**Who needs it**
- An integrator of cold-cutting equipment, for a pipeline site where hot work is forbidden.
- The first job is cutting out sections of steel line pipe, 914 x 10 mm, in open trenches.

**What it is**
- A machine that crawls once round a pipe and parts it with an abrasive waterjet.

**What it must do**
- Take pipes from DN 150 (168 mm) to DN 1400 (1,422 mm); size-specific accessories are allowed.
- Feed steplessly up to 600 mm/min.
- Bring the start and end of a cut together within 2 mm.
- Cut square, and at any weld bevel up to 40 degrees.
- Shift the cut line by 75 mm without being moved on the pipe.
- Stay where it is, anywhere on the pipe, if power fails.
- Shut off the jet at the machine if control air fails.

**What it connects to**
- Site pump: 3.5 L/min at 380 MPa. Pressure parts are rated at 420 MPa. The hose ends in a 9/16-18 coned fitting for 1/4 in tube.
- Control air at 7 bar in 6 mm hose; garnet in 6 x 4 mm tube.
- 24 V DC, at most 40 W, through a two-pin M16 plug.

**Loads and limits**
- Jet reaction 55 N; hose drag 50 N.
- At most 25 kg for everything that stays on the pipe.
- At most 700 mm of straight pipe, and 500 mm of free height over it.

**Conditions**
- Outdoors, in spray and garnet grit, handled by two fitters.

**Business**
- 40 a year, at a middle price.
- The maker is a small machine builder with lathes, mills, welding, sheet work, assembly and painting. Its suppliers cover castings, forgings, profile cutting, gears, springs, mouldings, heat treatment, grinding, plating, hydraulics and electrics.

# The design

**What the pipe asks of the machine**

I take a 16 kg carriage, 157 N, with its centre of mass about 110 mm above the wheel axles. The supply hose pulls 50 N at 187 mm. Climbing the pipe's flank, the carriage must overcome both moments about the pipe's axis:

- 914 mm pipe: (157 x 595 + 50 x 672) / 462.5 = 275 N at the chain's radius.
- 168 mm pipe: (157 x 193 + 50 x 270) / 88.6 = 494 N.

**1. A chain holds the carriage and drives it**

- A rigid split ring guides well. For a 1,422 mm pipe, a 40 x 20 mm aluminium ring weighs 10 kg, against about 7 kg for two turns of chain and a thin band, and it has to be split and toothed for each diameter.
- Driven wheels under a plain strap are simpler. Pressed on with 1,500 N, they grip about 230 N at a friction of 0.15, less than the 275 N needed.
- A hook-link chain wraps the pipe, and a sprocket walks along it. On the 914 mm pipe the wrap is 267 degrees, and a friction of 0.06 is enough. Links of 30 mm pitch suit any diameter.

**2. A band keeps the cut on one circle**

Four free wheels would wander. A 205 x 1 mm aluminium band, rolled to the pipe, lies between them. Their inner faces stand 206 mm apart, 0.5 mm beside each edge. Two welded 6 mm tubes stiffen the band. Spare chain, two claws and an M6 screw strap it down.

A 168 mm pipe leaves at most 6 mm under the base, while the strap stands 10 mm high. The claws stand about 21 mm high and clear the base only on pipes from about 650 mm. Smaller pipes run without a band.

**3. The tensioner takes up one link**

The sprocket hangs in a cast yoke on two 18 mm columns. An M16 screw lifts it through a spring on the top plate.

- Removing a link moves the yoke by 30 / (2 x sin 46.7°) = 21 mm on the 914 mm pipe; 44 mm of travel covers it.
- The spring, of 5.5 mm wire, gives 112 N/mm. Compressed from 59.5 to 46 mm, it sets 1,500 N and follows ovality.
- A needle thrust bearing under the wing nut keeps hand tightening light.

**4. The drive is meant to hold without a brake**

The nine-tooth sprocket has a pitch radius of 43.9 mm. It needs 12 N m on the 914 mm pipe and 22 N m on the 168 mm pipe.

- Ratio: gearhead 10 x worm 30 x spur pair 76/19 = 1,200.
- Speed: 3,000 / 1,200 = 2.5 rpm; 9 x 30 x 2.5 = 675 mm/min along the chain.
- Torque: 30 W at 3,000 rpm is 0.095 N m. Times 1,200, at about 35% efficiency, it gives 40 N m. The gearing is rated at 20 N m, and the current limit stops it at 35.
- The single-start worm has a lead angle of 4.8 degrees, so it holds while friction exceeds about 0.08. A spur train would need a brake and its wiring.

The motor lies in the direction of travel, parallel to the worm. Laid along the pipe from the gearbox's left face, it would reach 279 mm left of the chain. With 441 mm to the right for a full bevel, that makes 720 mm.

**5. One bar carries the head**

An 18 mm stainless bar slides in a cast holder, moved by a knob, pinion and rack. A feather key carries twist, and a slit clamp locks the bar. At full reach it overhangs 198 mm. The jet bends the plain section by 55 x 198³ / (3 x 193,000 x 5,153) = 0.14 mm; a 12 mm bar would give 0.7 mm.

The head plate's slots set the height, and the clamp tilts on an 18 mm trunnion. At 45 degrees the tip rises 59 mm, so a second pair of slots, behind the end block, adds 27 mm to the 33 mm of downward travel.

**6. The supply hose does not pull on the head**

A bought swivel sits in an aluminium guide on slotted steel brackets under the top plate. It leads hose drag into the carriage. A coiled 1/4 in tube links it to the valve and takes up the difference between the two settings.

**7. Pressure parts are cut from aged bar**

Valve body, nozzle tube, mixing body and elbow are 17-4PH, bought at 1,000 MPa yield.

- The nozzle tube has a 3.2 mm bore and about 12.2 mm at its thread root. At 420 MPa its bore bears √3 x 420 x 14.5 / 13.5 = 780 MPa. Annealed 316, with a yield near 205 MPa, would yield right through at about 317 MPa.
- A 0.33 mm orifice passes 872 m/s x 0.0855 mm² x 0.65 = 2.9 L/min. A 0.38 mm one would ask for 3.9.
- Disc springs shut the 2 mm needle with 2,140 N, against 1,320 N of water and about 380 N of seal friction. Air at 7 bar lifts with 0.7 x (4,423 − 201) = 2,955 N against 2,600 N.

**Making 40 a year**

- Base, yoke and bar holder: sand-cast A356 with draft and machining stock. The numbers do not pay for a metal mould.
- Brackets and pads: laser-cut plate, with hand-set slots.
- Gear guard: laser-cut stainless sheet, bent and welded.
- Sprocket: laser-cut, faced, broached and hardened; its bore is ground afterwards.
- Columns, axles, screw and drum: turned.
- Worm box and pinion housing: milled blocks, since several bores must agree.
- Actuator cap, lid and piston: turned aluminium.
- Bought: gearmotor, speed board, worm wheel, bearings, chain, high-pressure coil, swivel, needle kit, orifice and carbide tubes.

**Cables and hoses**

- Two motor leads run under the motor to the M16 socket.
- Air passes a clip on the arm and hangs in a loop to the cap.
- Nothing winds endlessly: the carriage makes one lap and runs back.

**Assembly and service**

1. Fit axles, wheels and columns to the base.
2. Add the bar holder with bar, key, pinion and knob.
3. Hold the drum in the yoke, pass the axle through, and bolt on the gearbox. Slide the gear guard on from behind, and screw it to the pinion housing.
4. Slide the yoke onto the columns; add top plate, spring and wing nut.
5. Fit brackets, end block and head. Choose the shim that sets the needle's lift.
6. Screw the elbow onto the swivel before both enter the guide. Tighten the glands first and the arm's screws last, so that the coil lies unstrained.
7. Strap on the band, seat the carriage, hook the chain round it and run a dry lap.

Needle, seat and seal come out from the valve's ends. Collet and nut release the mixing tube.

**Check against the brief**

- Pipe range: missed on DN 150 and DN 200. DN 150 needs 22 N m, over the continuous 20 but under the 35 limit, so the gearing's life there must be worked out. Its chain needs a friction of about 0.15 if the hoses pull near the pipe, and 0.19 if the full drag acts at the swivel; DN 200 then needs ln(1,006 / 561) / 3.73 = 0.16. At 0.15 both slip; a 2,500 N spring for small pipes brings the need on DN 150 down to ln(1,526 / 1,032) / 3.57 = 0.11. That spring has still to be worked out, and chain and top plate checked for its load.
- Feed: met, 600 being asked; 641 mm/min at the surface of the 168 mm pipe, 667 on the 914. On plain 24 V the motor would know only full speed, so a PWM speed board is bought and delivered with the machine, in the ground box. It sets the feed steplessly and holds the current limit.
- Closing within 2 mm: to be tested. Side play on the band is 1.0 mm. Unbanded pipes have no such guide and miss it: they need a band without tubes, under a strap flat enough to pass the base.
- Square cut: to be tested. The head's guide has 0.04 mm of play over 25 mm, or 0.1 degree; the dowels at the end block have as much over 8 mm, or 0.3 degree.
- Bevel of 40 degrees: met; the stop is at 45. The carriage must be slung anew, because the tip swings up to 144 mm along the pipe.
- Cut-line shift: met with 88 mm for an upright head on pipes from about 320 mm. At a bevel of 18 degrees it is missed on the 914 mm pipe: the valve's cap leans 69 x sin 18° + 41 x cos 18° = 60 mm toward the top plate's end, which leaves 296 − 165 − 60 = 71 mm. The plate must end 10 mm shorter, and other angles and pipes are still to be tested. On smaller pipes the bar's tail must stay clear of the chain, which leaves the knob about 23 mm. The bar's flat therefore runs 60 mm further in, and the end block is reset along it: 23 + 60 = 83 mm, met for an upright head.
- Holding without power: to be tested with greased gears and vibration; if it creeps, the motor needs a brake.
- Shut-off without air: to be tested; on paper the springs have 440 N to spare.
- Pump flow: met, 2.9 L/min of 3.5.
- 420 MPa rating: to be tested. The nozzle tube stays below yield, but the crossing bores in valve and elbow have no known fatigue life. A pressure-cycling test must set when both are replaced.
- Power: met; the speed board limits the current to 1.6 A, and 24 V x 1.6 A = 38 W of 40.
- Connections: met; a 9/16-18 port on the swivel, a 6 mm air fitting, a spigot for the 6 x 4 mm tube and a two-pin M16 socket.
- Hot-work ban: open. The jet cuts cold, but the motor's brushes can spark. The buyer must say whether gas may be present; if so, the motor must be an explosion-proof one.
- Mass: met by estimate on the 914 mm pipe; 18.5 kg with chains, plus 1.9 kg of band, is 20.4 of 25 kg. About 23 kg on the largest pipe is too near to call: that set must be weighed, and lightened if it is over. Two fitters share the 16 kg carriage, 8 kg each.
- Straight pipe: met, 179 + 441 = 620 mm of 700. Free height: met, 404 + 8 + 30 = 442 mm of 500.
- Spray and grit: to be tested. Worm box, wheel bearings and drum bearings are sealed; spur gears, rack and chain are open to grit. The motor is ordered sealed to IP65, since spray would get into an open one. The drive can draw in a finger with 35 / 0.0439 = 800 N. Over the mesh of the spur gears sits a cup of 1.5 mm sheet, which leaves gaps of about 5 mm at most. A guard for the sprocket is missed: the chain falls from it at 39 degrees on the largest pipe and at 78 on the smallest, so the guard's slot has to be worked out for each size.
- Jet and hose loads: to be tested. The bar's plain section bends 0.14 mm; keyway, rack and joints add to that.
- Price: not costed; castings and bought parts must be quoted first.

Other trade-offs:

- The jet stands 35 mm behind the pipe's crown. On a 168 mm pipe it strikes 25 degrees off the normal and crosses about a tenth more wall.
- The strap's claws pass under the base with about 2 mm to spare on the 914 mm pipe, so grit must be cleared there.
- The band guides each wheel over only about 0.3 mm of straight edge height. If a wheel climbs it in the dry lap, the band must be thicker.

**Next steps**

1. Draw the shorter top plate, the sprocket's guard, the spring for small pipes and the band without tubes; the model that follows has none of the four.
2. Hold its release for the 914 mm job until the buyer has answered on gas, the top plate, the sprocket's guard and the cycling test are done, and the other tests above are passed for that pipe, holding without power and shut-off without air first.
3. Hold back smaller pipes until spring, band and bar are proved on them.

design.py (build123d, millimetres) builds the pieces and their assembly, and ends with product, the parts list, where each made piece names the folder of its shop programs. Its other words: bodies: what moves as one, the first standing still; joins: how the copies of a body hold; joints: a tree, each at 0 in the pose drawn; stops: copies that meet at the end of a range; couples: gears, screws, belts and cables; springs: their two ends; cables: drawn only; order: each copy with the way it comes from, and how far; show: about six seconds of the product at work; stands: false if it is held, hung or bolted down; mounted: what a wall, door or bench holds; prop: only held or worked on; yearly: how many are made in a year; spec: the ratings, loads, sizes and flows of such a product; drives: what moves each axis; tools: tool points with their payload. Part 1 of 4:

FILE: design.py
"""Chain-guided waterjet pipe cutter: a four-wheel carriage that walks round a pipe on a hook-link chain.

Heights count from the wheel axles; x runs along the pipe toward the cutting head, y the way the carriage travels.
"""

import functools
import math

from build123d import *


# ---------------------------------------------------------------- fits and standard sizes
TIGHT = 0.01  # bearing seats: k5 and N7 on the ring that turns, g6 on a shaft that stands
PRESS = 0.05  # bushes
REAMED = 0.02  # a dowel's hole is so much under where it is pressed in, and over where it slips
PLAY = 0.04  # running and sliding fits, off the shaft
EDGE = 0.5  # lead-in chamfers
DRAFT = 1.5
STOCK = 2  # left on the castings for machining
PITCH = {4: 0.7, 5: 0.8, 6: 1, 8: 1.25, 10: 1.5, 12: 1.75, 16: 2}
CLEAR = {4: 4.5, 5: 5.5, 6: 6.6, 8: 9, 10: 11}
FINE = 1.5  # pitch of the head's threads
B6000, B6001, B6002, B6201, B6202 = (10, 26, 8), (12, 28, 8), (15, 32, 9), (12, 32, 10), (15, 35, 11)  # ball bearings to ISO 15
CLIP32, CLIP12, CLIP45 = (33.7, 1.3), (11.5, 1.1), (42.5, 1.85)  # grooves to DIN 472 and DIN 471
KEY3, KEY4, KEY8 = (3, 3, 10, 1.8, 1.4), (4, 4, 16, 2.5, 1.8), (8, 7, 25, 4, 3.3)  # DIN 6885: width, height, length, depth in shaft and hub

# ---------------------------------------------------------------- pipe, chain and wheels
PIPE_D, PIPE_WALL, PIPE_ENDS = 914, 10, (-200, 275)  # DN 900
CHAIN_PITCH, LINK_W, LINK_T, LINK_BAR, HOOK_D, HOOK_W, LINK_PIN = 30, 23, 3, 4.3, 9, 14, 4
BAND_W, BAND_T, BAND_EDGE, BAND_ARC = 205, 1, 0.2, 358  # the wheels run on the pipe, 0.5 beside the guide band's edges; its seam stays open on the smallest pipe to API 5L
RAIL_X, RAIL_D, RAIL_WALL = (-69, 55), 6, 1  # the left rail stands further out, and leaves room for the strap
SPARE_X = -47  # spare links strap the band to the pipe, along its left rail
CLAW, CLAW_T, CLAW_FOOT, CLAW_SCREW_Z, STRAP_SCREW, STRAP_AT = (20, 19), 12, -3.5, 9, (6, 100), -100  # two claws and a screw draw the strap tight
WHEEL_D, WHEEL_T, WHEEL_HUB_D, WHEEL_HUB_W = 70, 6, 38, 22
WHEEL_X, WHEEL_Y = 106, 85
BAND_R = PIPE_D / 2 + BAND_T
CHAIN_R = BAND_R + HOOK_D / 2
PIPE_Z = CHAIN_R + HOOK_D * 0.5
AXLES_Z = PIPE_Z + math.sqrt((PIPE_D / 2 + WHEEL_D / 2) ** 2 - WHEEL_Y**2)

# ---------------------------------------------------------------- base
BASE_X, BASE_Y, DECK, SKIRT = 91, 54, 24, -6  # the chain passes its front and back on a 150 mm pipe
HOLDER_PAD = (34, 70)  # the front wall stands out under the bar holder: from x, to -y
BASE_WALL, BASE_PARTING, CORE_PRINT = 7, 3.5, 30  # hollow underneath
LUG_IN, LUG_SEAT, LUG_SEAT_D, LUG_CORNER = 61, 89, 26, 5
LUG_R = DECK - BASE_PARTING
ARCH_R, ARCH_TOP, ARCH_STOCK = 80, 6.5, 4  # clears a 150 mm pipe
AXLE_D, AXLE_COLLAR_D, AXLE_COLLAR = 16, 24, 5
AXLE_IN = 22
AXLE_SHOULDER = WHEEL_X - B6201[2] / 2 - LUG_SEAT
AXLE_END = AXLE_SHOULDER + B6201[2] - 0.2
AXLE_TAPS = (10, 15), (6, 14)  # inner and outer end
HUB_CAP_D, HUB_CAP_T, HUB_CAP_H = 32, 2.5, 9

# ---------------------------------------------------------------- columns, yoke and tensioner
COLUMN_X, COLUMN_D, COLUMN_L = 60, 18, 190
COLUMN_COLLAR, COLUMN_STUDS, COLUMN_FLATS = (26, 2.5), (17, 22), (16, 6, 18)  # the collar is half sunk in the deck, and bears 15 kN at 45 MPa; spanner flats
COLUMN_BOSS_D, COLUMN_BOSS_Z = 28, 7
PLATE_T = 8
TOP_Z, TOP_ENDS, TOP_W = DECK + COLUMN_L, (-106, 165), 40
SPROCKET_Z = 126
YOKE_X, YOKE_T, YOKE_TOP, YOKE_LEG, WINDOW_X, WINDOW_TOP, YOKE_LUG = 73, 40, 80, 14, 38, 61, 48
YOKE_BORE, YOKE_PIN_Z, YOKE_SEAT = 24, 71, (20, 2)
OIL_HOLE = (-54, 40, 3)
DRIVE_SCREW_X, DRIVE_SCREW_Z, DRIVE_TAP = -46, (30, 50, 70), 12.5
BUSH_D, BUSH_L, BUSH_FLANGE, BUSH_SPOT = 20.5, 16.5, (23, 1.5), (23.5, 2)  # pressed in to a sunk flange
SCREW_D, SCREW_HOLE, SCREW_TOP, SCREW_SPIGOT = 16, 16.5, 404, (12, 15)
SCREW_Z = SPROCKET_Z + YOKE_TOP - YOKE_SEAT[1]
# 112 N/mm and 1500 N: the wheels keep their track against 16 N m of yaw, and the chain grips a 168 pipe at a friction of 0.15.
SPRING_D, SPRING_WIRE, SPRING_COILS, SPRING_FITTED, SPRING_FREE = 31, 5.5, 5, 46, 59.5
SEAT_T, SEAT_SPIGOT, SEAT_CUP = 3, (19.5, 4), (33, 6.5)
THRUST, THRUST_WASHER = (17, 30, 4), 1  # AXK 1730 and two washers AS 1730; with a greased thread the wing nut takes 2 N m
SEAT_Z = TOP_Z + PLATE_T + SPRING_FITTED
WING_Z, WING_TURN = SEAT_Z + SEAT_T + THRUST[2], -74
TENSION_RANGE = (-36, TOP_Z - SPROCKET_Z - YOKE_TOP)

# ---------------------------------------------------------------- sprocket drum
SPROCKET_TEETH, SPROCKET_D, SPROCKET_PHASE, POCKET_R, POCKET_FLANK = 9, 100, 13, 4.8, 25
TOOTH_R, SPROCKET_HRC = 15, 38  # flanks as in ISO 606: a hook that swings in under load clears the tip by 1.5
SPROCKET_R = CHAIN_PITCH / 2 / math.sin(math.pi / SPROCKET_TEETH)
DRUM_D, DRUM_SEAT, DRUM_ENDS, DRUM_BORE = 56, 45, (-35.5, 36), 30
DRUM_KEY_X = -9.5
SPROCKET_PLATE, HUB_ROOM = 10, 0.2  # the sprocket is faced from thicker plate; end room at the gear's hub lets the circlip seat
GEAR_MODULE, GEAR_TEETH, PINION_TEETH, GEAR_W, GEAR_X, GEAR_RECESS = 1.25, 76, 19, 12, -36, (60, 6)
BACKLASH = 0.1
DEAD_AXLE_END, DEAD_AXLE_GROOVE, DEAD_AXLE_TAP = -42, (22, 5.4), (6, 16)
LOCK_X = (WINDOW_X + YOKE_LUG) / 2

# ---------------------------------------------------------------- worm drive
WORM_MODULE, WORM_PD, WHEEL_TEETH, WORM_L, WORM_NECK, WORM_SPAN = 1.5, 18, 30, 24, 14, 19
LEAD_ANGLE = math.degrees(math.asin(WORM_MODULE / WORM_PD))  # under 5 degrees: it holds the carriage on the pipe's flank
WORM_LEAD = math.pi * WORM_MODULE / math.cos(math.radians(LEAD_ANGLE))
WORM_ROOT, WORM_OD = WORM_PD - 2.5 * WORM_MODULE, WORM_PD + 2 * WORM_MODULE
WORM_GAP = WORM_LEAD / 2 + 2 * BACKLASH - 2.5 * WORM_MODULE * math.tan(math.radians(20))  # width of the thread's root
WORM_WHEEL_PD = WHEEL_TEETH * WORM_LEAD / math.pi
WORM_A = (WORM_PD + WORM_WHEEL_PD) / 2
WORM_NOSE, WORM_KEY = -39.5, -33.5
WORM_WHEEL_W, WORM_WHEEL_HUB, WORM_WHEEL_ENDS = 12, 22, (-11, 12)
WORM_WHEEL_OD, WORM_THROAT, GASH_R = WORM_WHEEL_PD + 3 * WORM_MODULE, WORM_PD / 2 - WORM_MODULE + BACKLASH, 15
BOX_X, BOX_Y = -110, 49  # middle of the worm wheel
BOX_Z = SPROCKET_Z - math.sqrt((GEAR_MODULE * (GEAR_TEETH + PINION_TEETH) / 2) ** 2 - BOX_Y**2)
BOX_HALF, BOX_LEFT, BOX_FRONT, BOX_R, BOX_FLANGE = 35, -22, -54, 31, 14
BOX_TOP, BOX_ROOM, BOX_FLOOR, BOX_LAND, MOTOR_PILOT = WORM_A + 23, 52, -9, 24, 22
BOX_TAPS = {"cover": (4, 8), "housing": (5, 13), "motor": (5, 9.5)}  # thread and depth
COVER_D, COVER_T, COVER_PCD, COVER_RECESS, SHIM = 46, 5, 37, 20, 0.5
HOUSING_W, HOUSING_SPIGOT, HOUSING_ARM, HOUSING_TOP, HOUSING_BEARING = 35, 6, 14, 111, 51
HOUSING_FRONT, HOUSING_FOOT = YOKE_T / 2 - BOX_Y, DECK - TENSION_RANGE[0] - BOX_Z
HOUSING_SCREWS = ((-22.5, -20), (24, 24), (-4, 45))
LIP_SEAL, HOUSING_LAND, FLOAT = (17, 30, 7), 26, 0.5  # the 6001 locates the shaft; the 6002 floats each way
GUARD_T, GUARD_L, GUARD_ROOM, GUARD_FRONT, GUARD_TAB = 1.5, 21, 16, -28, 13  # a sheet cup over the mesh of the spur gears
GUARD_GEAR, GUARD_SCREWS = (101, 80), ((23.5, 0), (0, -23.5))  # cut out round the gear's teeth, and beside them
PINION_SHAFT_END, PINION_FACE, PINION_KEY, PINION_RELIEF = -21.5, (71.5, 87.5), 1, 14.8
COUPLING_D, COUPLING_L, COUPLING_Y = 18, 24.5, -51.5
SOCKET_T, SOCKET_W, SOCKET_LEG, SOCKET_REACH, SOCKET_AT, SOCKET_HOLE, SOCKET_SCREWS, SOCKET_Z = 2, 32, 24, 34, 21, 16.2, 18, 14

# ---------------------------------------------------------------- gear motor, frame 70
MOTOR_FRAME, MOTOR_PCD, MOTOR_OFFSET, GEARHEAD_L, GEARHEAD_COVER, MOTOR_FLANGE = 70, 82, 15, 30, 12, 7
MOTOR_D, MOTOR_L, MOTOR_CAP, MOTOR_BOSS, BRUSH_CAP = 64, 142, 40, (18, 5), (11, 29)
REAR_COVER, REAR_SCREWS, BOSS_FOOT, BOSS_PIP, BRUSH_RING, GEARHEAD_BELLY = (62, 19), 13, (23, 1.5), (6, 3), 16, 78
MOTOR_SHAFT = (10, 13.5)
MOTOR_HOLES = [(x * MOTOR_PCD / 8**0.5, y * MOTOR_PCD / 8**0.5) for x in (-1, 1) for y in (-1, 1)]
GEARHEAD_RATIO, MOTOR_RPM = 10, 3000

# ---------------------------------------------------------------- cross bar and its holder
BAR_D, BAR_Y, BAR_Z, BAR_ENDS = 18, -58, 42, (-71, 187)
BAR_RANGE = (-30, 58)  # in until the cap nears the top plate, out to the end of the rack; wound out, its tail clears the chain on pipes under 320 mm
HOLDER_X, HOLDER_ENDS, HOLDER_R, HOLDER_FOOT, HOLDER_LIP = 48, (-12, 50), 15, (21, 8), (8, 8)
HOLDER_SCREWS = [(x, y) for x in (19, 32) for y in (-15, 15)]
HOLDER_SCALLOP, HOLDER_TAP, HOLDER_BOSS, KNOB_TILT = 10, 10, (22, -6, 16), 45
GUIDE_X, GUIDE_SEAT = (9, 20), 14
JAW_X, JAW_LUG, JAW_SAW, CLAMP_GAP = 39, ((4, 21.5), (-12, 13)), (50, 52, 30), 1.5  # the holder's end is a slit clamp; its lug stands up and back
JAW_SCREW, JAW_OFFSET, JAW_SEAT, JAW_TURN = (6, 20), 14, (13.5, 10), 115  # 1.5 N m on the wing screw holds 12.5 N m; jet and weight give 9.8, and the key takes a pull on the hose
GUIDE_KEY, GUIDE_FLOOR = (8, 5, 24, 3, 2), 5.5  # a feather key carries the head's torque
RACK_MODULE, RACK_TEETH, RACK_SHIFT, RACK_GAPS = 0.7, 15, 0.2, (-31, 68)
RACK_LINE = BAR_D / 2 - RACK_MODULE
KNOB_OFFSET = RACK_LINE + RACK_MODULE * (RACK_TEETH / 2 + RACK_SHIFT)
KNOB_PINION, KNOB_SHAFT, KNOB_ROOM, KNOB_ROOM_DEPTH, KNOB_BUSH = (-4.5, 6.9), (8, 36), 13, 35, (14, 7, 20, 2)
KNOB_D, KNOB_T, KNOB_STEM, KNOB_ENDS, KNOB_BORE, KNOB_SCREW, KNOB_FLAT = 38, 10, 18, (18.2, 55), 20, 10, 3
BLOCK_ENDS, BLOCK_Y, BLOCK_H, BLOCK_EDGE, BLOCK_SETS, BAR_FLAT = (157, 189), (-19, 15), 40, 1, (163, 182), 8
BLOCK_SCREWS, BLOCK_TAP = ((167, -12.5), (183, -12.5)), (6, 9)
BLOCK_RESET = 60  # on pipes under 320 mm the end block can be reset so far in along the bar's flat
DROP = 27  # two slots behind the end block let the head plate down: at 45 degrees the jet stands 3.4 off the pipe
DOWEL, DOWEL_X, DOWEL_Z, DOWEL_GROOVE = (4, 10, 3), 175, (9, 17), 3.5  # they run in a groove of the block and square the plate: diameter, length, how far they stand out

# ---------------------------------------------------------------- head plate and clamp
HEAD_X, HEAD_Y, HEAD_Z = 238, 35, 177
HEAD_PLATE_X, HEAD_PLATE_W, HEAD_PLATE_ENDS, HEAD_PLATE_R, HEAD_PLATE_Y = 231, 47, (22, 214), 7, BAR_Y + BLOCK_Y[1]
SLOT_W, HEAD_SLOTS, HEAD_RANGE = 8.5, 26, (-33, 28)
HEAD_PAD = (HEAD_PLATE_W, 28, 6)
CLAMP_H, CLAMP_SIDES, CLAMP_REAR, CLAMP_EDGE = 25, (-22, 16), 22, 1
CLAMP_BORE, CLAMP_SCREW, CLAMP_WEEP = 26, (6, 10), (2, -6, 14)  # weep hole: diameter, and place from the valve's axis
SLIDE_W, SLIDE_L, SLIDE_TAP = 39, 16, (8, 10)  # the nut of the two head screws
TENON_W, TENON_H, KEYWAY_DEPTH = 8, 2.5, 3  # the block's tenon runs in a keyway of the head plate, and keeps the jet's angle within 0.1 degree
SLIDE_Y = HEAD_PLATE_Y + PLATE_T
SWIVEL_L = HEAD_Y - SLIDE_Y - SLIDE_L
TRUNNION, TRUNNION_GROOVE, STOP_PIN, STOP_R, BEVEL = (18, 22), (15, 8.2, 13), (5, 12, 8), 15, 45
BEVEL_SCREW = (8, 16)  # holds 30 N m

# ---------------------------------------------------------------- slotted brackets and arm, which carry the water line
SLOT_PLATE_X, SLOT_PLATE_H, WELD_BEVEL, OFFSET_Z, OFFSET_RANGE = (76, 165), 51, 3, (173, 189), (-23, 35)
HANGER_X, HANGER_W, HANGER_T, HANGER_ENDS, HANGER_SLOTS = 117, 38, 10, (63, 204), 16
HANGER_Y = PLATE_T - TOP_W / 2
OFFSET_PAD_Z, HEIGHT_PAD_H, HEIGHT_PAD_T, HEIGHT_Z, HEIGHT_RANGE = (160, 208), 28, 6, 124, (-46, 21)
FOOT_Y, FOOT_TOP = HANGER_Y + HANGER_T, 172
ARM_Y, ARM_Z, ARM_T, ARM_END = FOOT_Y + HANGER_T, 156, 6, 204
GUIDE_SIDES, GUIDE_ENDS, GUIDE_TOP, GUIDE_FOOT = (-19, 15), (140, ARM_END), 202, (100, 11)  # sides from the swivel's axis; the foot: from y, and how high
GUIDE_WINDOW, GUIDE_WINDOW_AT = (36, 20, 3.5), (172, 187)
GUIDE_SCREWS, GUIDE_TAP = ((122, 124), (122, 174)), 6
GUIDE_SETS, GUIDE_SET = (147, 197), (5, 8)  # set screws lock the swivel in both posts
HOSE_CLIP, CLIP_LINER, CLIP_LEG, CLIP_AT = (6, 12, 0.8), (1.5, 14.4), (11.5, 17.5), (107, 36)  # P-clip: hose and band, rubber, hole and end

# ---------------------------------------------------------------- water line
LINE_X, LINE_Y, LINE_Z = HANGER_X, 84, 187  # where the elbow's passages cross
WATER_TUBE = 6.35  # 1/4 in tube, coned; its collars sit on 1/4-28 left-hand threads
# The arm is set to follow the head, and a coil in the tube takes up the rest, at most 23 along the pipe and 14 down: 2.4 and 6 N/mm, and 250 MPa of a yield of 690.
COIL_R, COIL_TURNS, COIL_PITCH, COIL_SKEW, COIL_X, TUBE_BEND = 60, 3.7, 10, 20, 195, 32
TUBE_COLLAR = (9.5, 9.5)
WATER_H, WATER_FLOOR, WATER_WALL = 25, 10, 13  # from the crossing to the floor of each port, and to the face opposite
HOSE_HEX, HOSE_D, HOSE_BARREL, HOSE_SPINDLE = 19, 25, 60, (20, 24)  # the swivel: across its hexagon and its barrel

# ---------------------------------------------------------------- cutting head
TIP_Z, MIXING_TUBE = -26, (9.45, 76, 1.02)
NUT_Z, NUT_D, NUT_L, NUT_HEX, COLLET, COLLET_SLIT = 17, 22, 24.5, (16, 8), (11, 13, 4, 9.5), 1.5
MIXER_Z, MIXER_D, MIXER_NECK, MIXER_L, MIXER_HEX, MIXER_STEP, MIXER_BORE, MIXER_SEAT = 29, 22, 19, 62, (19, 15, 29), 40, 9.5, 40
INLET_Z, INLET_TILT, INLET_SEAT, INLET_SPOT = 30, 30, 11, 9
ORIFICE, ORIFICE_PILOT, CHAMBER_GAP = (12, 8, 0.33), 3.5, 0.2  # the hardened mount bears on its ledge at 510 MPa, clear of the carbide
TUBE_Z, TUBE_D, TUBE_L, TUBE_BORE, TUBE_HEX, TUBE_THREAD = MIXER_Z + MIXER_SEAT + ORIFICE[1], 14, 86, 3.2, (16, 18, 30), 15.5
LAND, LAND_H, WEEP = 6.4, 0.4, 1.5  # lapped lands seal at 50 N m with 740 MPa, and keep 570 under 420 MPa of water; a leak leaves by a weep hole
VALVE_Z, VALVE_D, VALVE_L, VALVE_FLATS, VALVE_SHOULDER = 149, 25, 62, (22, 10), (30, 4)
VALVE_SEAT, VALVE_ROOM, VALVE_SEAL, VALVE_RING = 18, 3.4, (6, 40.5, 3), (16, 48.5, 3)
PORT_D, PORT_PITCH, PORT_DRILL, PORT_DEPTH, PORT_CONE, PORT_BORE = 14.29, 1.411, 12.9, 11, 4.6, 2.1  # 9/16-18 UNF with a 60 degree cone, for 1/4 in tube
PORT_WEEP = 1.2  # each port is vented under its thread, so far over the floor
NEEDLE_D, SEAT_D, SEAT_BORE, SEAT_MOUTH, STROKE = 2, 12.4, 1.4, 3, 0.8
NEEDLE_HEAD, T_SLOT, T_NECK = (6, 3), (7, 3.1), (3.5, 2)  # width and height: the needle floats 0.5 each way in the piston, and only its back-up ring guides it
LIFT_SHIM = (10, 16, 0.5)  # under the lid; chosen from 0.1 to 1 at assembly, to set the lift within 0.05 and the springs' force with it
CAP_Z, CAP_D, CAP_H = 216, 88, 30
CAP_STEP, CAP_DOME = (52, 34), (22, 41)
CAP_THREAD, CYLINDER_D, LID_SPIGOT, LID_NECK, LID_WELL, SPANNER_HOLES = (80, 9), 76, 5, (28, 4.5), (20, 4), (4, 56, 4)
PISTON_Z, PISTON_T, ROD, STEM, AIR_BORE = 231, 6, (12, 26), (16, 13), 3
# The springs shut with 2140 N against 1320 of water at 420 MPa and 380 of seal friction; air at 7 bar lifts with 2950 N against their 2600 when open.
DISC_SPRING, DISCS, DISCS_FITTED, DISC_GUIDE = (40, 20.4, 1.5), 4, 8, 40.6
VENT = (5, 34)  # the spring chamber breathes through a sintered filter
AIR_PORT = (9.73, 0.907, 6)  # G1/8
LID_Z = VALVE_Z + VALVE_RING[1] + VALVE_RING[2] + LIFT_SHIM[2]
LID_FLANGE = CAP_Z - LID_Z
LID_L = LID_FLANGE + CAP_THREAD[1] + LID_SPIGOT


# ================================================================ sketches and cutters that many pieces use
def steps(start, *levels, chamfer=EDGE, inside=False):
    """A turned outline as (diameter, z): each level is a diameter and the z where it ends. Outer corners get a chamfer."""
    points, low, way = [], start, -1 if inside else 1
    for k, (d, high) in enumerate(levels):
        rises = [way * (d - levels[j][0]) if 0 <= j < len(levels) else math.inf for j in (k - 1, k + 1)]
        a, b = (chamfer if rise > 2.5 * chamfer and high - low > 2.5 * chamfer else 0 for rise in rises)
        points += [(d - way * 2 * a, low)] * bool(a) + [(d, low + a), (d, high - b)] + [(d - way * 2 * b, high)] * bool(b)
        low = high
    return points


def half_section(outside, inside=None):
    """Half the section of a turned piece, to be revolved about z."""
    inside = inside or [(0, outside[0][1]), (0, outside[-1][1])]
    with BuildSketch(Plane.XZ, mode=Mode.PRIVATE) as section:
        Polygon(*[(d / 2, z) for d, z in outside + inside[::-1]], align=None)
    return section.sketch


def groove(d, start, width, inside=False):
    """The section of a groove with a floor of diameter d."""
    far = [(0 if inside else d + 40, z) for z in (start, start + width)]
    floor = [(d, start), (d, start + width)]
    return half_section(floor, far) if inside else half_section(far, floor)


def tap_drill(m, pitch=None):
    return round(m - (pitch or PITCH[m]) + 0.01, 1)


def drill_depth(m, depth):
    return round(depth + 3 * PITCH[m], 1)


def sink(place, d, depth, above=0.0):
    """Cuts a round hole down from a plane, starting a little above it if asked."""
    with Locations(place):
        with Locations((0, 0, above)):
            Cylinder(d / 2, depth + above, align=(Align.CENTER, Align.CENTER, Align.MAX), mode=Mode.SUBTRACT)


def seat(place, d, depth):
    """Cuts a fitting bore with its lead-in."""
    sink(place, d, depth)
    with Locations(place):
        Cone(d / 2 - EDGE, d / 2 + EDGE, 2 * EDGE, align=(Align.CENTER, Align.CENTER, Align.MAX), mode=Mode.SUBTRACT)


def tapped(place, m, depth):
    """Cuts a blind thread and its drilled hole down from a plane."""
    sink(place, m, depth)
    sink(place, tap_drill(m), drill_depth(m, depth))


def facing(origin, normal):
    return Plane(origin, z_dir=normal)


def ring_of(d, count, start=45):
    return [(d / 2 * math.cos(a), d / 2 * math.sin(a)) for a in (math.radians(start + 360 * k / count) for k in range(count))]


def gear_outline(module, teeth, shift=0.0, helix=0.0):
    """Involute teeth of 20 degrees, with a tooth on +x."""
    pressure = math.atan(math.tan(math.radians(20)) / math.cos(math.radians(helix)))
    pitch = module * teeth / 2 / math.cos(math.radians(helix))
    base, tip, root = pitch * math.cos(pressure), pitch + module * (1 + shift), pitch - module * (1.25 - shift)
    half = (math.pi / 2 + 2 * shift * math.tan(math.radians(20))) / teeth - BACKLASH / 2 / pitch + math.tan(pressure) - pressure

    def flank(r, middle, side):
        roll = math.acos(min(base / r, 1))
        angle = middle + side * (half - math.tan(roll) + roll)
        return r * math.cos(angle), r * math.sin(angle)

    low = max(base, root + 0.25 * module)
    corners, edges = [], []
    for middle in (2 * math.pi * k / teeth for k in range(teeth)):
        corners.append([flank(r, middle, side) for side, radii in ((-1, (root, low, pitch, tip)), (1, (tip, pitch, low, root))) for r in radii])
    for p, after in zip(corners, corners[1:] + corners[:1]):
        edges += [Edge.make_line(p[0], p[1]), Edge.make_three_point_arc(*p[1:4]), Edge.make_line(p[3], p[4])]
        edges += [Edge.make_three_point_arc(*p[4:7]), Edge.make_line(p[6], p[7]), Edge.make_line(p[7], after[0])]
    return Face(Wire(edges))


def hub_keyway(bore, key):
    """Cuts a broached keyway on +x."""
    Box(bore / 2 + key[4], key[0], 400, align=(Align.MIN, Align.CENTER, Align.CENTER), mode=Mode.SUBTRACT)


def shaft_keyway(d, key, middle):
    """Cuts a round-ended keyway on +x."""
    with BuildSketch(Plane((round(d) / 2 - key[3], 0, middle), x_dir=(0, 0, 1), z_dir=(1, 0, 0)), mode=Mode.PRIVATE) as slot:
        SlotOverall(key[2], key[0])
    extrude(slot.sketch, amount=key[1], mode=Mode.SUBTRACT)


def spanner_flats(across, start, end, count=6):
    """Cuts two or six flats, the first on +x."""
    with Locations((0, 0, (start + end) / 2)), PolarLocations(across / 2 + 10, count):
        Box(20, 40, end - start, mode=Mode.SUBTRACT)


def water_port(place, passage):
    """Cuts a high-pressure port, and a passage under it; the plane lies on its floor and looks out of it."""
    cone, thread = -(PORT_CONE - PORT_BORE) / 2 * math.sqrt(3), 1.6 * PORT_PITCH
    wall = [(PORT_BORE, -passage), (PORT_BORE, cone), (PORT_CONE, 0), (PORT_DRILL, 0), (PORT_DRILL, thread), (PORT_D, thread), (PORT_D, PORT_DEPTH + 1)]
    section = half_section(wall, [(0, -passage - PORT_BORE / 2 * math.tan(math.radians(20))), (0, PORT_DEPTH + 1)])
    revolve(place.location * section, Axis(place.origin, place.z_dir), mode=Mode.SUBTRACT)


# ================================================================ guide band, about the pipe's axis
def make_guide_band():
    """It lies square on the pipe by its width, and its edges keep the wheels on one circle."""
    with BuildPart() as band:
        with BuildSketch(Plane.XZ) as section:
            with Locations((0, BAND_T / 2 - BAND_R)):
                Rectangle(BAND_W, BAND_T)
            chamfer(section.vertices(), BAND_EDGE)
        revolve(axis=Axis.X, revolution_arc=BAND_ARC)
    return band.part


RAIL_R = BAND_R + RAIL_D / 2


def make_band_rail():
    """Two of them stiffen the band and keep the chains on it."""
    with BuildPart() as rail:
        with BuildSketch(Plane.XZ):
            with Locations((0, -RAIL_R)):
                Circle(RAIL_D / 2)
                Circle(RAIL_D / 2 - RAIL_WALL, mode=Mode.SUBTRACT)
        revolve(axis=Axis.X, revolution_arc=BAND_ARC)
    return rail.part


CLAW_HOLE = facing((CLAW[0] / 2, CLAW_SCREW_Z, CLAW_T / 2), (1, 0, 0))


def make_strap_claw():
    """Its notch drops over a hook of the chain, which lies along z."""
    with BuildPart() as claw:
        with BuildSketch():
            with Locations((0, CLAW_FOOT)):
                RectangleRounded(*CLAW, 2, align=(Align.CENTER, Align.MIN))
            SlotCenterPoint((0, -HOOK_D), (0, 0), HOOK_D + 0.4, mode=Mode.SUBTRACT)
        extrude(amount=CLAW_T)
        sink(CLAW_HOLE, CLEAR[STRAP_SCREW[0]], CLAW[0])
    return claw.part


# ================================================================ base and wheels
def between_lugs(stock):
    """The plan of the two bays between the lugs, less the stock that is left for the mill."""
    with BuildSketch(mode=Mode.PRIVATE) as bays:
        for right, wall, side in ((LUG_IN, BASE_Y, 1), (HOLDER_PAD[0], BASE_Y, -1), (LUG_IN, HOLDER_PAD[1], -1)):
            with Locations(((right - LUG_IN) / 2, side * (wall + stock + WHEEL_Y))):
                RectangleRounded(right + LUG_IN - 2 * stock, 2 * WHEEL_Y, LUG_CORNER)
    return bays.sketch


@functools.cache
def base_pattern():
    """The outside of the base as it is cast: a deck with a round lug at each corner."""
    with BuildPart() as pattern:
        with BuildSketch(Plane.YZ):
            with Locations((0, SKIRT)):
                Rectangle(2 * WHEEL_Y - 10, DECK + STOCK - SKIRT, align=(Align.CENTER, Align.MIN))
            with Locations((0, BASE_PARTING)):
                Rectangle(2 * WHEEL_Y, LUG_R + STOCK, align=(Align.CENTER, Align.MIN))
            with Locations((-WHEEL_Y, BASE_PARTING), (WHEEL_Y, BASE_PARTING)):
                Circle(LUG_R)
            with Locations((0, ARCH_TOP - ARCH_R)):
                Circle(ARCH_R - ARCH_STOCK, mode=Mode.SUBTRACT)
        extrude(amount=BASE_X + 1, both=True)
        with BuildSketch(Plane.XY.offset(BASE_PARTING)):
            Rectangle(2 * BASE_X, 3 * WHEEL_Y)
            add(between_lugs(STOCK), mode=Mode.SUBTRACT)
        extrude(amount=DECK + STOCK, both=True, taper=DRAFT, mode=Mode.INTERSECT)
        with Locations((0, 0, SKIRT)):
            Box(2 * LUG_IN, 3 * WHEEL_Y, 20, align=(Align.CENTER, Align.CENTER, Align.MAX), mode=Mode.SUBTRACT)
    return pattern.part


@functools.cache
def base_core():
    """The hollow under the deck, round the bosses of the columns and the bar holder, with its print."""
    ceiling = DECK - BASE_WALL
    with BuildPart(mode=Mode.PRIVATE) as boss:
        revolve(half_section([(COLUMN_BOSS_D, COLUMN_BOSS_Z), (COLUMN_BOSS_D + 2, ceiling), (COLUMN_BOSS_D + 10, ceiling), (COLUMN_BOSS_D + 10, DECK)]), Axis.Z)
        fillet(boss.edges().filter_by(GeomType.CIRCLE).sort_by(SortBy.RADIUS)[1], 3)
    with BuildPart() as core:
        with BuildSketch(Plane.XY.offset(BASE_PARTING), mode=Mode.PRIVATE) as plan:
            RectangleRounded(2 * (BASE_X - BASE_WALL), 2 * (BASE_Y - BASE_WALL), 10)
        extrude(plan.sketch, amount=ceiling - BASE_PARTING, taper=2)
        fillet(core.edges().group_by(Axis.Z)[-1], 3)
        extrude(plan.sketch, amount=-CORE_PRINT, taper=2)
        with Locations((-COLUMN_X, 0), (COLUMN_X, 0)):
            add(boss.part, mode=Mode.SUBTRACT)
        with BuildSketch(Plane.XY.offset(DECK - 2 * BASE_WALL)):
            with Locations((HOLDER_X + HOLDER_SCREWS[-1][0], BAR_Y + HOLDER_SCREWS[-1][1])):
                SlotOverall(42, 16)
        extrude(amount=DECK, taper=-4, mode=Mode.SUBTRACT)
    return core.part


BASE_TAPS = [(HOLDER_X + x, BAR_Y + y) for x, y in HOLDER_SCREWS]


def make_base():
    pattern, core = base_pattern(), base_core()
    with BuildPart() as base:
        add(pattern)
        add(core, mode=Mode.SUBTRACT)
        with Locations((0, 0, DECK)):
            Box(300, 300, 10, align=(Align.CENTER, Align.CENTER, Align.MIN), mode=Mode.SUBTRACT)
        extrude(between_lugs(0), amount=40, both=True, mode=Mode.SUBTRACT)
        sink(facing((BASE_X + 1, 0, ARCH_TOP - ARCH_R), (1, 0, 0)), 2 * ARCH_R, 2 * BASE_X + 2)
        for side in (-1, 1):
            for y in (-WHEEL_Y, WHEEL_Y):
                spot = facing((side * LUG_SEAT, y, 0), (side, 0, 0))
                sink(spot, LUG_SEAT_D, 0, above=5)
                seat(spot, AXLE_D, AXLE_IN + 1)
                sink(spot, CLEAR[10], LUG_SEAT - LUG_IN + 1)
            foot = facing((side * COLUMN_X, 0, DECK), (0, 0, 1))
            seat(foot, *COLUMN_COLLAR)
            sink(foot, 12, DECK)
        for x, y in BASE_TAPS:
            if y < -BASE_Y:
                tapped(facing((x, y, DECK), (0, 0, 1)), 5, HOLDER_TAP)
            else:
                sink(facing((x, y, DECK), (0, 0, 1)), 5, 2 * BASE_WALL + 1)
    return base.part


WHEEL_OUTSIDE = steps(-WHEEL_HUB_W / 2, (WHEEL_HUB_D, -WHEEL_T / 2), (WHEEL_D, WHEEL_T / 2), (WHEEL_HUB_D, WHEEL_HUB_W / 2))
WHEEL_INSIDE = steps(-WHEEL_HUB_W / 2, (26, -B6201[2] / 2), (B6201[1] - TIGHT, WHEEL_HUB_W / 2), inside=True)
WHEEL_BEADS = [(WHEEL_HUB_D - 1, z - 0.45, 0.9) for z in (-7.5, 7.5)]


def make_wheel():
    with BuildPart() as wheel:
        revolve(half_section(WHEEL_OUTSIDE, WHEEL_INSIDE), Axis.Z)
        for bead in WHEEL_BEADS:
            revolve(groove(*bead), Axis.Z, mode=Mode.SUBTRACT)
        revolve(groove(CLIP32[0], B6201[2] / 2, CLIP32[1], inside=True), Axis.Z, mode=Mode.SUBTRACT)
    return wheel.part


AXLE_OUTSIDE = steps(-AXLE_IN, (AXLE_D - PLAY, 0), (AXLE_COLLAR_D, AXLE_COLLAR), (18, AXLE_SHOULDER), (B6201[0] - TIGHT, AXLE_END))


def make_stub_axle():
    with BuildPart() as axle:
        revolve(half_section(AXLE_OUTSIDE), Axis.Z)
        tapped(facing((0, 0, -AXLE_IN), (0, 0, -1)), *AXLE_TAPS[0])
        tapped(facing((0, 0, AXLE_END), (0, 0, 1)), *AXLE_TAPS[1])
    return axle.part


HUB_CAP_OUTSIDE = steps(0, (18, HUB_CAP_H - HUB_CAP_T), (HUB_CAP_D, HUB_CAP_H))


def make_hub_cap():
    with BuildPart() as cap:
        revolve(half_section(HUB_CAP_OUTSIDE), Axis.Z)
        Hole(CLEAR[6] / 2)
    return cap.part


# ================================================================ columns, yoke and tensioner
COLUMN_OUTSIDE = steps(
    -COLUMN_STUDS[0], (12, -COLUMN_COLLAR[1]), (COLUMN_COLLAR[0] - PLAY, COLUMN_COLLAR[1]), (COLUMN_D - PLAY, COLUMN_L), (12, COLUMN_L + COLUMN_STUDS[1]), chamfer=0.8
)
COLUMN_RELIEFS = [(9.4, -COLUMN_COLLAR[1] - 2.5, 2.5), (9.4, COLUMN_L, 3)]


def make_column():
    with BuildPart() as column:
        revolve(half_section(COLUMN_OUTSIDE), Axis.Z)
        for relief in COLUMN_RELIEFS:
            revolve(groove(*relief), Axis.Z, mode=Mode.SUBTRACT)
        spanner_flats(*COLUMN_FLATS, count=2)
    return column.part


def make_top_plate():
    with BuildPart() as plate:
        with BuildSketch():
            with Locations((sum(TOP_ENDS) / 2, 0)):
                RectangleRounded(TOP_ENDS[1] - TOP_ENDS[0], TOP_W, 1)
        extrude(amount=PLATE_T)
        with Locations((-COLUMN_X, 0), (COLUMN_X, 0)):
            Hole(12.2 / 2)
        Hole(SCREW_HOLE / 2)
    return plate.part


@functools.cache
def yoke_casting():
    """A bridge on two legs, each with a round lug for the sprocket's axle; the origin is on that axle."""
    half = [(YOKE_X + 2, YOKE_TOP), (YOKE_X + 2, YOKE_LEG), (YOKE_LUG, YOKE_LEG), (YOKE_LUG, -YOKE_T), (WINDOW_X, -YOKE_T), (WINDOW_X, WINDOW_TOP)]
    with BuildPart() as casting:
        with BuildSketch(Plane.XZ) as front:
            Polygon(*half, *[(-x, z) for x, z in half[::-1]], align=None)
            fillet(front.vertices().filter_by(lambda v: abs(v.Y - WINDOW_TOP) < 0.01), 3)
        extrude(amount=YOKE_T / 2 + STOCK, both=True, taper=DRAFT)
        with BuildSketch():
            with BuildLine():
                for side in (-1, 1):
                    ThreePointArc((side * COLUMN_X, -YOKE_T / 2), (side * YOKE_X, 0), (side * COLUMN_X, YOKE_T / 2))
                    Line((-COLUMN_X, side * YOKE_T / 2), (COLUMN_X, side * YOKE_T / 2))
            make_face()
        extrude(amount=2 * YOKE_TOP, both=True, mode=Mode.INTERSECT)
        with BuildSketch(Plane.YZ):
            Rectangle(2 * YOKE_T, YOKE_T, align=(Align.CENTER, Align.MAX))
            Circle(YOKE_T / 2, mode=Mode.SUBTRACT)
        extrude(amount=YOKE_X, both=True, mode=Mode.SUBTRACT)
        with BuildSketch(Plane.XZ.offset(-YOKE_T / 2)):  # pad for the pinion housing
            with Locations((-(COLUMN_X + WINDOW_X) / 2, (YOKE_TOP + YOKE_LEG) / 2)):
                Rectangle(COLUMN_X - WINDOW_X - 2, YOKE_TOP - YOKE_LEG - 2)
        extrude(amount=-STOCK, taper=10)
    return casting.part


BUSH_SEATS = [(YOKE_LEG + BUSH_SPOT[1], -1), (YOKE_TOP - BUSH_SPOT[1], 1)]
BUSH_BORE = steps(YOKE_LEG - 1, (BUSH_SPOT[0], BUSH_SEATS[0][0]), (BUSH_D, BUSH_SEATS[1][0]), (BUSH_SPOT[0], YOKE_TOP + 1), inside=True)[1:-1]


def make_yoke():
    with BuildPart() as yoke:
        add(yoke_casting())
        with Locations((0, YOKE_T / 2, 0)):
            Box(300, 10, 300, align=(Align.CENTER, Align.MIN, Align.CENTER), mode=Mode.SUBTRACT)
        for x in (-COLUMN_X, COLUMN_X):
            revolve(Pos(x, 0) * half_section(BUSH_BORE), Axis((x, 0, 0), (0, 0, 1)), mode=Mode.SUBTRACT)
        spot = facing((0, 0, YOKE_TOP - YOKE_SEAT[1]), (0, 0, 1))
        sink(spot, YOKE_SEAT[0], 0, above=5)
        seat(spot, SCREW_SPIGOT[0], YOKE_TOP - WINDOW_TOP)
        sink(facing((YOKE_X, 0, 0), (1, 0, 0)), YOKE_BORE, 2 * YOKE_X)
        sink(facing((0, -YOKE_T / 2, YOKE_PIN_Z), (0, -1, 0)), 4, YOKE_T)
        sink(facing((OIL_HOLE[0], -YOKE_T / 2, OIL_HOLE[1]), (0, -1, 0)), OIL_HOLE[2], YOKE_T / 2)
        sink(facing((LOCK_X, -YOKE_T / 2, 0), (0, -1, 0)), 5, YOKE_T / 2)
        for z in DRIVE_SCREW_Z:
            tapped(facing((DRIVE_SCREW_X, YOKE_T / 2, z), (0, 1, 0)), 5, DRIVE_TAP)
    return yoke.part


BUSH_OUTSIDE = steps(-BUSH_L, (BUSH_D + PRESS, 0), chamfer=0.4)[:2] + [(BUSH_D + PRESS, 0), (BUSH_FLANGE[0], 0), BUSH_FLANGE]
BUSH_INSIDE = steps(-BUSH_L, (COLUMN_D + 0.04, BUSH_FLANGE[1]), chamfer=0.4, inside=True)  # the bore closes by 0.04 as it is pressed in


def make_slide_bush():
    with BuildPart() as bush:
        revolve(half_section(BUSH_OUTSIDE, BUSH_INSIDE), Axis.Z)
    return bush.part


SCREW_OUTSIDE = steps(-SCREW_SPIGOT[1], (SCREW_SPIGOT[0] - PLAY, 0), (SCREW_D, SCREW_TOP - SCREW_Z), chamfer=1)
SCREW_PIN_Z = SPROCKET_Z + YOKE_PIN_Z - SCREW_Z
SCREW_PLAIN = 50


def make_tension_screw():
    with BuildPart() as screw:
        revolve(half_section(SCREW_OUTSIDE), Axis.Z)
        sink(facing((0, SCREW_D, SCREW_PIN_Z), (0, 1, 0)), 4, 2 * SCREW_D)
    return screw.part


def make_tension_spring():
    with BuildPart() as spring:
        with BuildSketch():
            Circle(SPRING_D / 2)
            Circle(SPRING_D / 2 - SPRING_WIRE, mode=Mode.SUBTRACT)
        extrude(amount=SPRING_FITTED)
    return spring.part


SEAT_OUTSIDE = steps(-SEAT_SPIGOT[1], (SEAT_SPIGOT[0], 0), SEAT_CUP, chamfer=0.4)
SEAT_INSIDE = steps(-SEAT_SPIGOT[1], (SCREW_HOLE, SEAT_T), (THRUST[1] + 0.2, SEAT_CUP[1]), chamfer=0.3, inside=True)


def make_spring_seat():
    """Its cup centres the thrust bearing, and holds its grease."""
    with BuildPart() as cup:
        revolve(half_section(SEAT_OUTSIDE, SEAT_INSIDE), Axis.Z)
    return cup.part


# ================================================================ sprocket drum, along z from the chain's middle
DEAD_AXLE_OUTSIDE = steps(DEAD_AXLE_END, (B6202[0] - TIGHT, DRUM_ENDS[1]), (21, WINDOW_X), (YOKE_BORE - PLAY, YOKE_LUG))
DEAD_AXLE_LOCK = (DEAD_AXLE_GROOVE[0], LOCK_X - DEAD_AXLE_GROOVE[1] / 2, DEAD_AXLE_GROOVE[1])


def make_sprocket_axle():
    with BuildPart() as axle:
        revolve(half_section(DEAD_AXLE_OUTSIDE), Axis.Z)
        revolve(groove(*DEAD_AXLE_LOCK), Axis.Z, mode=Mode.SUBTRACT)
        tapped(facing((0, 0, DEAD_AXLE_END), (0, 0, -1)), *DEAD_AXLE_TAP)
    return axle.part


COLLAR_L = YOKE_LUG + DRUM_ENDS[0]
COLLAR_FLOOR = YOKE_LUG + DEAD_AXLE_END - 1
COLLAR_OUTSIDE = steps(0, (YOKE_BORE - PLAY, YOKE_LUG - WINDOW_X), (21, COLLAR_L))
COLLAR_INSIDE = [(13.4, 0), (CLEAR[6], 3.4), (CLEAR[6], COLLAR_FLOOR), (B6202[0] + 0.02, COLLAR_FLOOR), (B6202[0] + 0.02, COLLAR_L - EDGE), (B6202[0] + 2 * EDGE, COLLAR_L)]


def make_axle_collar():
    with BuildPart() as collar:
        revolve(half_section(COLLAR_OUTSIDE, COLLAR_INSIDE), Axis.Z)
    return collar.part


SPACER_OUTSIDE = steps(0, (20, DRUM_ENDS[1] - DRUM_ENDS[0] - 2 * B6202[2]))
SPACER_BORE = 15.5


def make_bearing_spacer():
    with BuildPart() as spacer:
        revolve(half_section(SPACER_OUTSIDE), Axis.Z)
        Hole(SPACER_BORE / 2)
    return spacer.part


DRUM_OUTSIDE = steps(DRUM_ENDS[0], (DRUM_SEAT - PLAY, PLATE_T / 2), (DRUM_D, DRUM_ENDS[1]))
DRUM_INSIDE = steps(DRUM_ENDS[0], (B6202[1] - TIGHT, DRUM_ENDS[0] + B6202[2]), (DRUM_BORE, DRUM_ENDS[1] - B6202[2]), (B6202[1] - TIGHT, DRUM_ENDS[1]), inside=True)
DRUM_CLIP = (CLIP45[0], GEAR_X + GEAR_RECESS[1] - CLIP45[1], CLIP45[1])


def make_drum():
    with BuildPart() as drum:
        revolve(half_section(DRUM_OUTSIDE, DRUM_INSIDE), Axis.Z)
        revolve(groove(*DRUM_CLIP), Axis.Z, mode=Mode.SUBTRACT)
        shaft_keyway(DRUM_SEAT, KEY8, DRUM_KEY_X)
    return drum.part


def make_sprocket():
    """A pocket for each hook of the chain, the first on +x; the flanks curve away from the hook's swing."""
    with BuildSketch(mode=Mode.PRIVATE) as pocket:
        with BuildLine():
            flank = JernArc(Vector(0, POCKET_R).rotate(Axis.Z, POCKET_FLANK), Vector(1, 0).rotate(Axis.Z, POCKET_FLANK), TOOTH_R, 45)
            Polyline(flank @ 1, (TOOTH_R, (flank @ 1).Y), (TOOTH_R, 0), (0, 0), flank @ 0)
        make_face()
        mirror(about=Plane.XZ)
        Circle(POCKET_R)
    with BuildPart() as sprocket:
        with BuildSketch():
            Circle(SPROCKET_D / 2)
            with PolarLocations(SPROCKET_R, SPROCKET_TEETH):
                add(pocket.sketch, mode=Mode.SUBTRACT)
        extrude(amount=PLATE_T)
        Hole(DRUM_SEAT / 2)
        hub_keyway(DRUM_SEAT, KEY8)
    return sprocket.part


GEAR_L = -GEAR_X - PLATE_T / 2 - HUB_ROOM
GEAR_OUTSIDE = [(GEAR_MODULE * (GEAR_TEETH + 2), 0), (GEAR_MODULE * (GEAR_TEETH + 2), GEAR_W), (DRUM_D, GEAR_W), (DRUM_D, GEAR_L - EDGE), (DRUM_D - 2 * EDGE, GEAR_L)]
GEAR_INSIDE = steps(0, GEAR_RECESS, (DRUM_SEAT, GEAR_L), inside=True)


def make_spur_gear():
    with BuildPart() as gear:
        extrude(gear_outline(GEAR_MODULE, GEAR_TEETH), amount=GEAR_W)
        revolve(half_section([(DRUM_D, 0)] + GEAR_OUTSIDE[3:]), Axis.Z)
        revolve(half_section(GEAR_INSIDE), Axis.Z, mode=Mode.SUBTRACT)
        hub_keyway(DRUM_SEAT, KEY8)
    return gear.part


# ================================================================ worm drive, about the middle of the worm wheel
MOTOR_Z = WORM_A - MOTOR_OFFSET
BOX_CHIN = MOTOR_Z - MOTOR_FRAME / 2
SOCKET_TAPS = [(BOX_FRONT + BOX_FLANGE / 2, SOCKET_Z + side * SOCKET_SCREWS / 2) for side in (-1, 1)]


def box_outline():
    """The side of the worm box: square behind the motor, round under the worm wheel."""
    chin = Vector(BOX_FRONT, BOX_CHIN)
    touch = chin.normalized().rotate(Axis.Z, math.degrees(math.acos(BOX_R / chin.length))) * BOX_R
    with BuildSketch(Plane.YZ, mode=Mode.PRIVATE) as side:
        with BuildLine():
            Polyline((BOX_R, 0), (BOX_R, BOX_TOP), (BOX_FRONT, BOX_TOP), chin, touch)
            ThreePointArc(touch, (0, -BOX_R), (BOX_R, 0))
        make_face()
    return side.sketch


def make_worm_box():
    with BuildPart() as box:
        extrude(box_outline(), amount=BOX_HALF, both=True)
        with Locations((BOX_LEFT, BOX_FRONT + BOX_FLANGE, 0)):
            Box(50, 200, 200, align=(Align.MAX, Align.MIN, Align.CENTER), mode=Mode.SUBTRACT)
        seat(facing((BOX_HALF, 0, 0), (1, 0, 0)), BOX_ROOM, BOX_HALF - BOX_FLOOR)
        left = facing((BOX_LEFT, 0, 0), (-1, 0, 0))
        seat(left, B6001[1], WORM_WHEEL_ENDS[0] - BOX_LEFT)
        sink(left, BOX_LAND, BOX_HALF)
        rear = facing((0, BOX_R, WORM_A), (0, 1, 0))
        seat(rear, B6000[1], BOX_R + WORM_SPAN + B6000[2])
        seat(facing((0, BOX_FRONT, WORM_A), (0, -1, 0)), MOTOR_PILOT, BOX_R - BOX_FRONT)
        for a, b in ring_of(COVER_PCD, 4):
            tapped(facing((BOX_LEFT, a, b), (-1, 0, 0)), *BOX_TAPS["cover"])
            tapped(facing((a, BOX_R, WORM_A + b), (0, 1, 0)), *BOX_TAPS["cover"])
        for y, z in HOUSING_SCREWS:
            tapped(facing((BOX_HALF, y, z), (1, 0, 0)), *BOX_TAPS["housing"])
        for x, z in MOTOR_HOLES:
            tapped(facing((x, BOX_FRONT, MOTOR_Z + z), (0, -1, 0)), *BOX_TAPS["motor"])
        for y, z in SOCKET_TAPS:
            tapped(facing((-BOX_HALF, y, z), (-1, 0, 0)), *BOX_TAPS["cover"])
    return box.part


HOUSING_FACE = BOX_HALF + HOUSING_W
HOUSING_CLIP, HOUSING_FLOOR = HOUSING_BEARING - FLOAT, HOUSING_BEARING + B6002[2] + FLOAT
HOUSING_BOLTS = [(DRIVE_SCREW_X - BOX_X, SPROCKET_Z + z - BOX_Z) for z in DRIVE_SCREW_Z]
COUNTERBORE, HOUSING_BOLT_HOLE = (10, 6), 5.2

def housing_outline():
    """A plate that shuts the worm box, with an arm that reaches up behind the yoke."""
    arm = HOUSING_FRONT + HOUSING_ARM
    with BuildSketch(Plane.YZ.offset(BOX_HALF), mode=Mode.PRIVATE) as side:
        Polygon((HOUSING_FRONT, HOUSING_FOOT), (BOX_R, HOUSING_FOOT), (BOX_R, BOX_TOP - 3), (arm, BOX_TOP - 3), (arm, HOUSING_TOP), (HOUSING_FRONT, HOUSING_TOP), align=None)
        fillet(side.vertices().sort_by_distance((BOX_R, HOUSING_FOOT))[0], 24)
        fillet(side.vertices().sort_by_distance((arm, BOX_TOP))[0], 6.5)
    return side.sketch


def make_pinion_housing():
    with BuildPart() as housing:
        extrude(housing_outline(), amount=HOUSING_W)
        with BuildSketch(Plane.YZ.offset(BOX_HALF)):
            Circle((BOX_ROOM - PLAY) / 2)
        extrude(amount=-HOUSING_SPIGOT)
        inner = facing((BOX_HALF - HOUSING_SPIGOT, 0, 0), (-1, 0, 0))
        seat(inner, B6002[1], HOUSING_FLOOR - BOX_HALF + HOUSING_SPIGOT)
        sink(inner, HOUSING_LAND, HOUSING_W + HOUSING_SPIGOT)
        seat(facing((HOUSING_FACE, 0, 0), (1, 0, 0)), *LIP_SEAL[1:])
        sink(facing((HOUSING_CLIP, 0, 0), (1, 0, 0)), *CLIP32)
        for y, z in HOUSING_SCREWS:
            outer = facing((HOUSING_FACE, y, z), (1, 0, 0))
            sink(outer, CLEAR[5], HOUSING_W)
            sink(outer, *COUNTERBORE)
        for x, z in HOUSING_BOLTS:
            sink(facing((x, HOUSING_FRONT + HOUSING_ARM, z), (0, 1, 0)), HOUSING_BOLT_HOLE, HOUSING_ARM)
        for y, z in GUARD_SCREWS:
            tapped(facing((HOUSING_FACE, y, z), (1, 0, 0)), 4, 8)
    return housing.part


def make_gear_guard():
    """A cup of welded sheet on the housing's face, round the pinion and open toward the spur gear."""
    gear, wall = (-BOX_Y, SPROCKET_Z - BOX_Z), GUARD_ROOM + GUARD_T
    with BuildPart() as guard:
        with BuildSketch(Plane.YZ.offset(HOUSING_FACE)):
            with Locations((GUARD_FRONT, 0)):
                Rectangle(wall - GUARD_FRONT, 2 * wall, align=(Align.MIN, Align.CENTER))
        extrude(amount=GUARD_L)
        with BuildSketch(Plane.YZ.offset(HOUSING_FACE)):
            with Locations((GUARD_FRONT, 0)):
                Rectangle(GUARD_ROOM - GUARD_FRONT, 2 * GUARD_ROOM, align=(Align.MIN, Align.CENTER))
        extrude(amount=GUARD_L - GUARD_T, mode=Mode.SUBTRACT)
        sink(facing((HOUSING_FACE + GUARD_L - GUARD_T, *gear), (1, 0, 0)), GUARD_GEAR[0], GUARD_L - GUARD_T)
        sink(facing((HOUSING_FACE + GUARD_L, *gear), (1, 0, 0)), GUARD_GEAR[1], GUARD_L)
        with BuildSketch(Plane.YZ.offset(HOUSING_FACE)):
            with Locations(*GUARD_SCREWS):
                Rectangle(GUARD_TAB, GUARD_TAB)
        extrude(amount=GUARD_T)
        for y, z in GUARD_SCREWS:
            sink(facing((HOUSING_FACE + GUARD_T, y, z), (1, 0, 0)), CLEAR[4], GUARD_T)
    return guard.part


WORM_OUTSIDE = steps(WORM_NOSE, (B6000[0] - TIGHT, -WORM_SPAN), (WORM_NECK, -WORM_L / 2), (WORM_OD, WORM_L / 2), (WORM_NECK, WORM_SPAN), (B6000[0] + TIGHT, WORM_SPAN + B6000[2]))


def make_worm():
    """One right-hand start; the middle of a groove lies on +x at z = 0."""
    depth = (WORM_OD - WORM_ROOT) / 2 + 0.2
    mouth = WORM_GAP + 2 * depth * math.tan(math.radians(20))
    with BuildPart(mode=Mode.PRIVATE) as turn:
        with BuildSketch(Plane.XZ):
            Polygon((WORM_ROOT / 2, WORM_GAP / 2), (WORM_ROOT / 2, -WORM_GAP / 2), (WORM_ROOT / 2 + depth, -mouth / 2), (WORM_ROOT / 2 + depth, mouth / 2), align=None)
        sweep(path=Edge.make_helix(WORM_LEAD, WORM_LEAD, WORM_PD / 2), is_frenet=True)
    with BuildPart() as worm:
        revolve(half_section(WORM_OUTSIDE), Axis.Z)
        for k in range(-4, 4):
            with Locations((0, 0, k * WORM_LEAD)):
                add(turn.part, mode=Mode.SUBTRACT)
        shaft_keyway(B6000[0], KEY3, WORM_KEY)
    return worm.part


PINION_OD = GEAR_MODULE * (PINION_TEETH + 2)
PINION_SEATS = (B6001[0], WORM_WHEEL_ENDS[1]), (PINION_RELIEF, HOUSING_BEARING), (B6002[0] + TIGHT, HOUSING_BEARING + B6002[2]), (LIP_SEAL[0], PINION_FACE[0])
PINION_STEM = steps(PINION_SHAFT_END, *PINION_SEATS[:2], chamfer=0.4)[:-1] + steps(HOUSING_BEARING, *PINION_SEATS[2:], chamfer=0.4)[1:-2]  # a ramp leads the 6002 onto its seat
PINION_SHAFT_OUTSIDE = PINION_STEM + [PINION_SEATS[-1], (PINION_OD, PINION_FACE[0]), (PINION_OD, PINION_FACE[1])]
PINION_CLIP = (CLIP12[0], WORM_WHEEL_ENDS[0] - B6001[2] - CLIP12[1], CLIP12[1])


def make_pinion_shaft():
    with BuildPart() as shaft:
        revolve(half_section(PINION_SHAFT_OUTSIDE[:-2]), Axis.Z)
        extrude(Pos(0, 0, PINION_FACE[0]) * gear_outline(GEAR_MODULE, PINION_TEETH), amount=PINION_FACE[1] - PINION_FACE[0])
        revolve(groove(*PINION_CLIP), Axis.Z, mode=Mode.SUBTRACT)
        shaft_keyway(B6001[0], KEY4, PINION_KEY)
    return shaft.part


COUPLING_OUTSIDE = steps(0, (COUPLING_D, COUPLING_L - 1), (15, COUPLING_L))
COUPLING_INSIDE = steps(0, (MOTOR_SHAFT[0] + 0.02, COUPLING_L), chamfer=0.3, inside=True)


def make_coupling():
    with BuildPart() as coupling:
        revolve(half_section(COUPLING_OUTSIDE, COUPLING_INSIDE), Axis.Z)
        hub_keyway(MOTOR_SHAFT[0], KEY3)
    return coupling.part


WORM_COVER = (B6000[1], BOX_R - WORM_SPAN - B6000[2] - SHIM)  # the seat that it fits, and how far it reaches in
WHEEL_COVER = (B6001[1], WORM_WHEEL_ENDS[0] - B6001[2] - SHIM - BOX_LEFT)


def cover_outlines(bore, reach):
    return steps(-reach, (bore - PLAY, 0), (COVER_D, COVER_T)), [(COVER_RECESS, -reach), (COVER_RECESS, 1), (0, 1), (0, COVER_T)]


def bearing_cover(bore, reach):
    with BuildPart() as cover:
        revolve(half_section(*cover_outlines(bore, reach)), Axis.Z)
        with Locations(*ring_of(COVER_PCD, 4)):
            Hole(CLEAR[4] / 2)
    return cover.part


def make_worm_cover():
    return bearing_cover(*WORM_COVER)


def make_wheel_cover():
    return bearing_cover(*WHEEL_COVER)


SOCKET_SCREW_AT = 7  # from the end of the leg
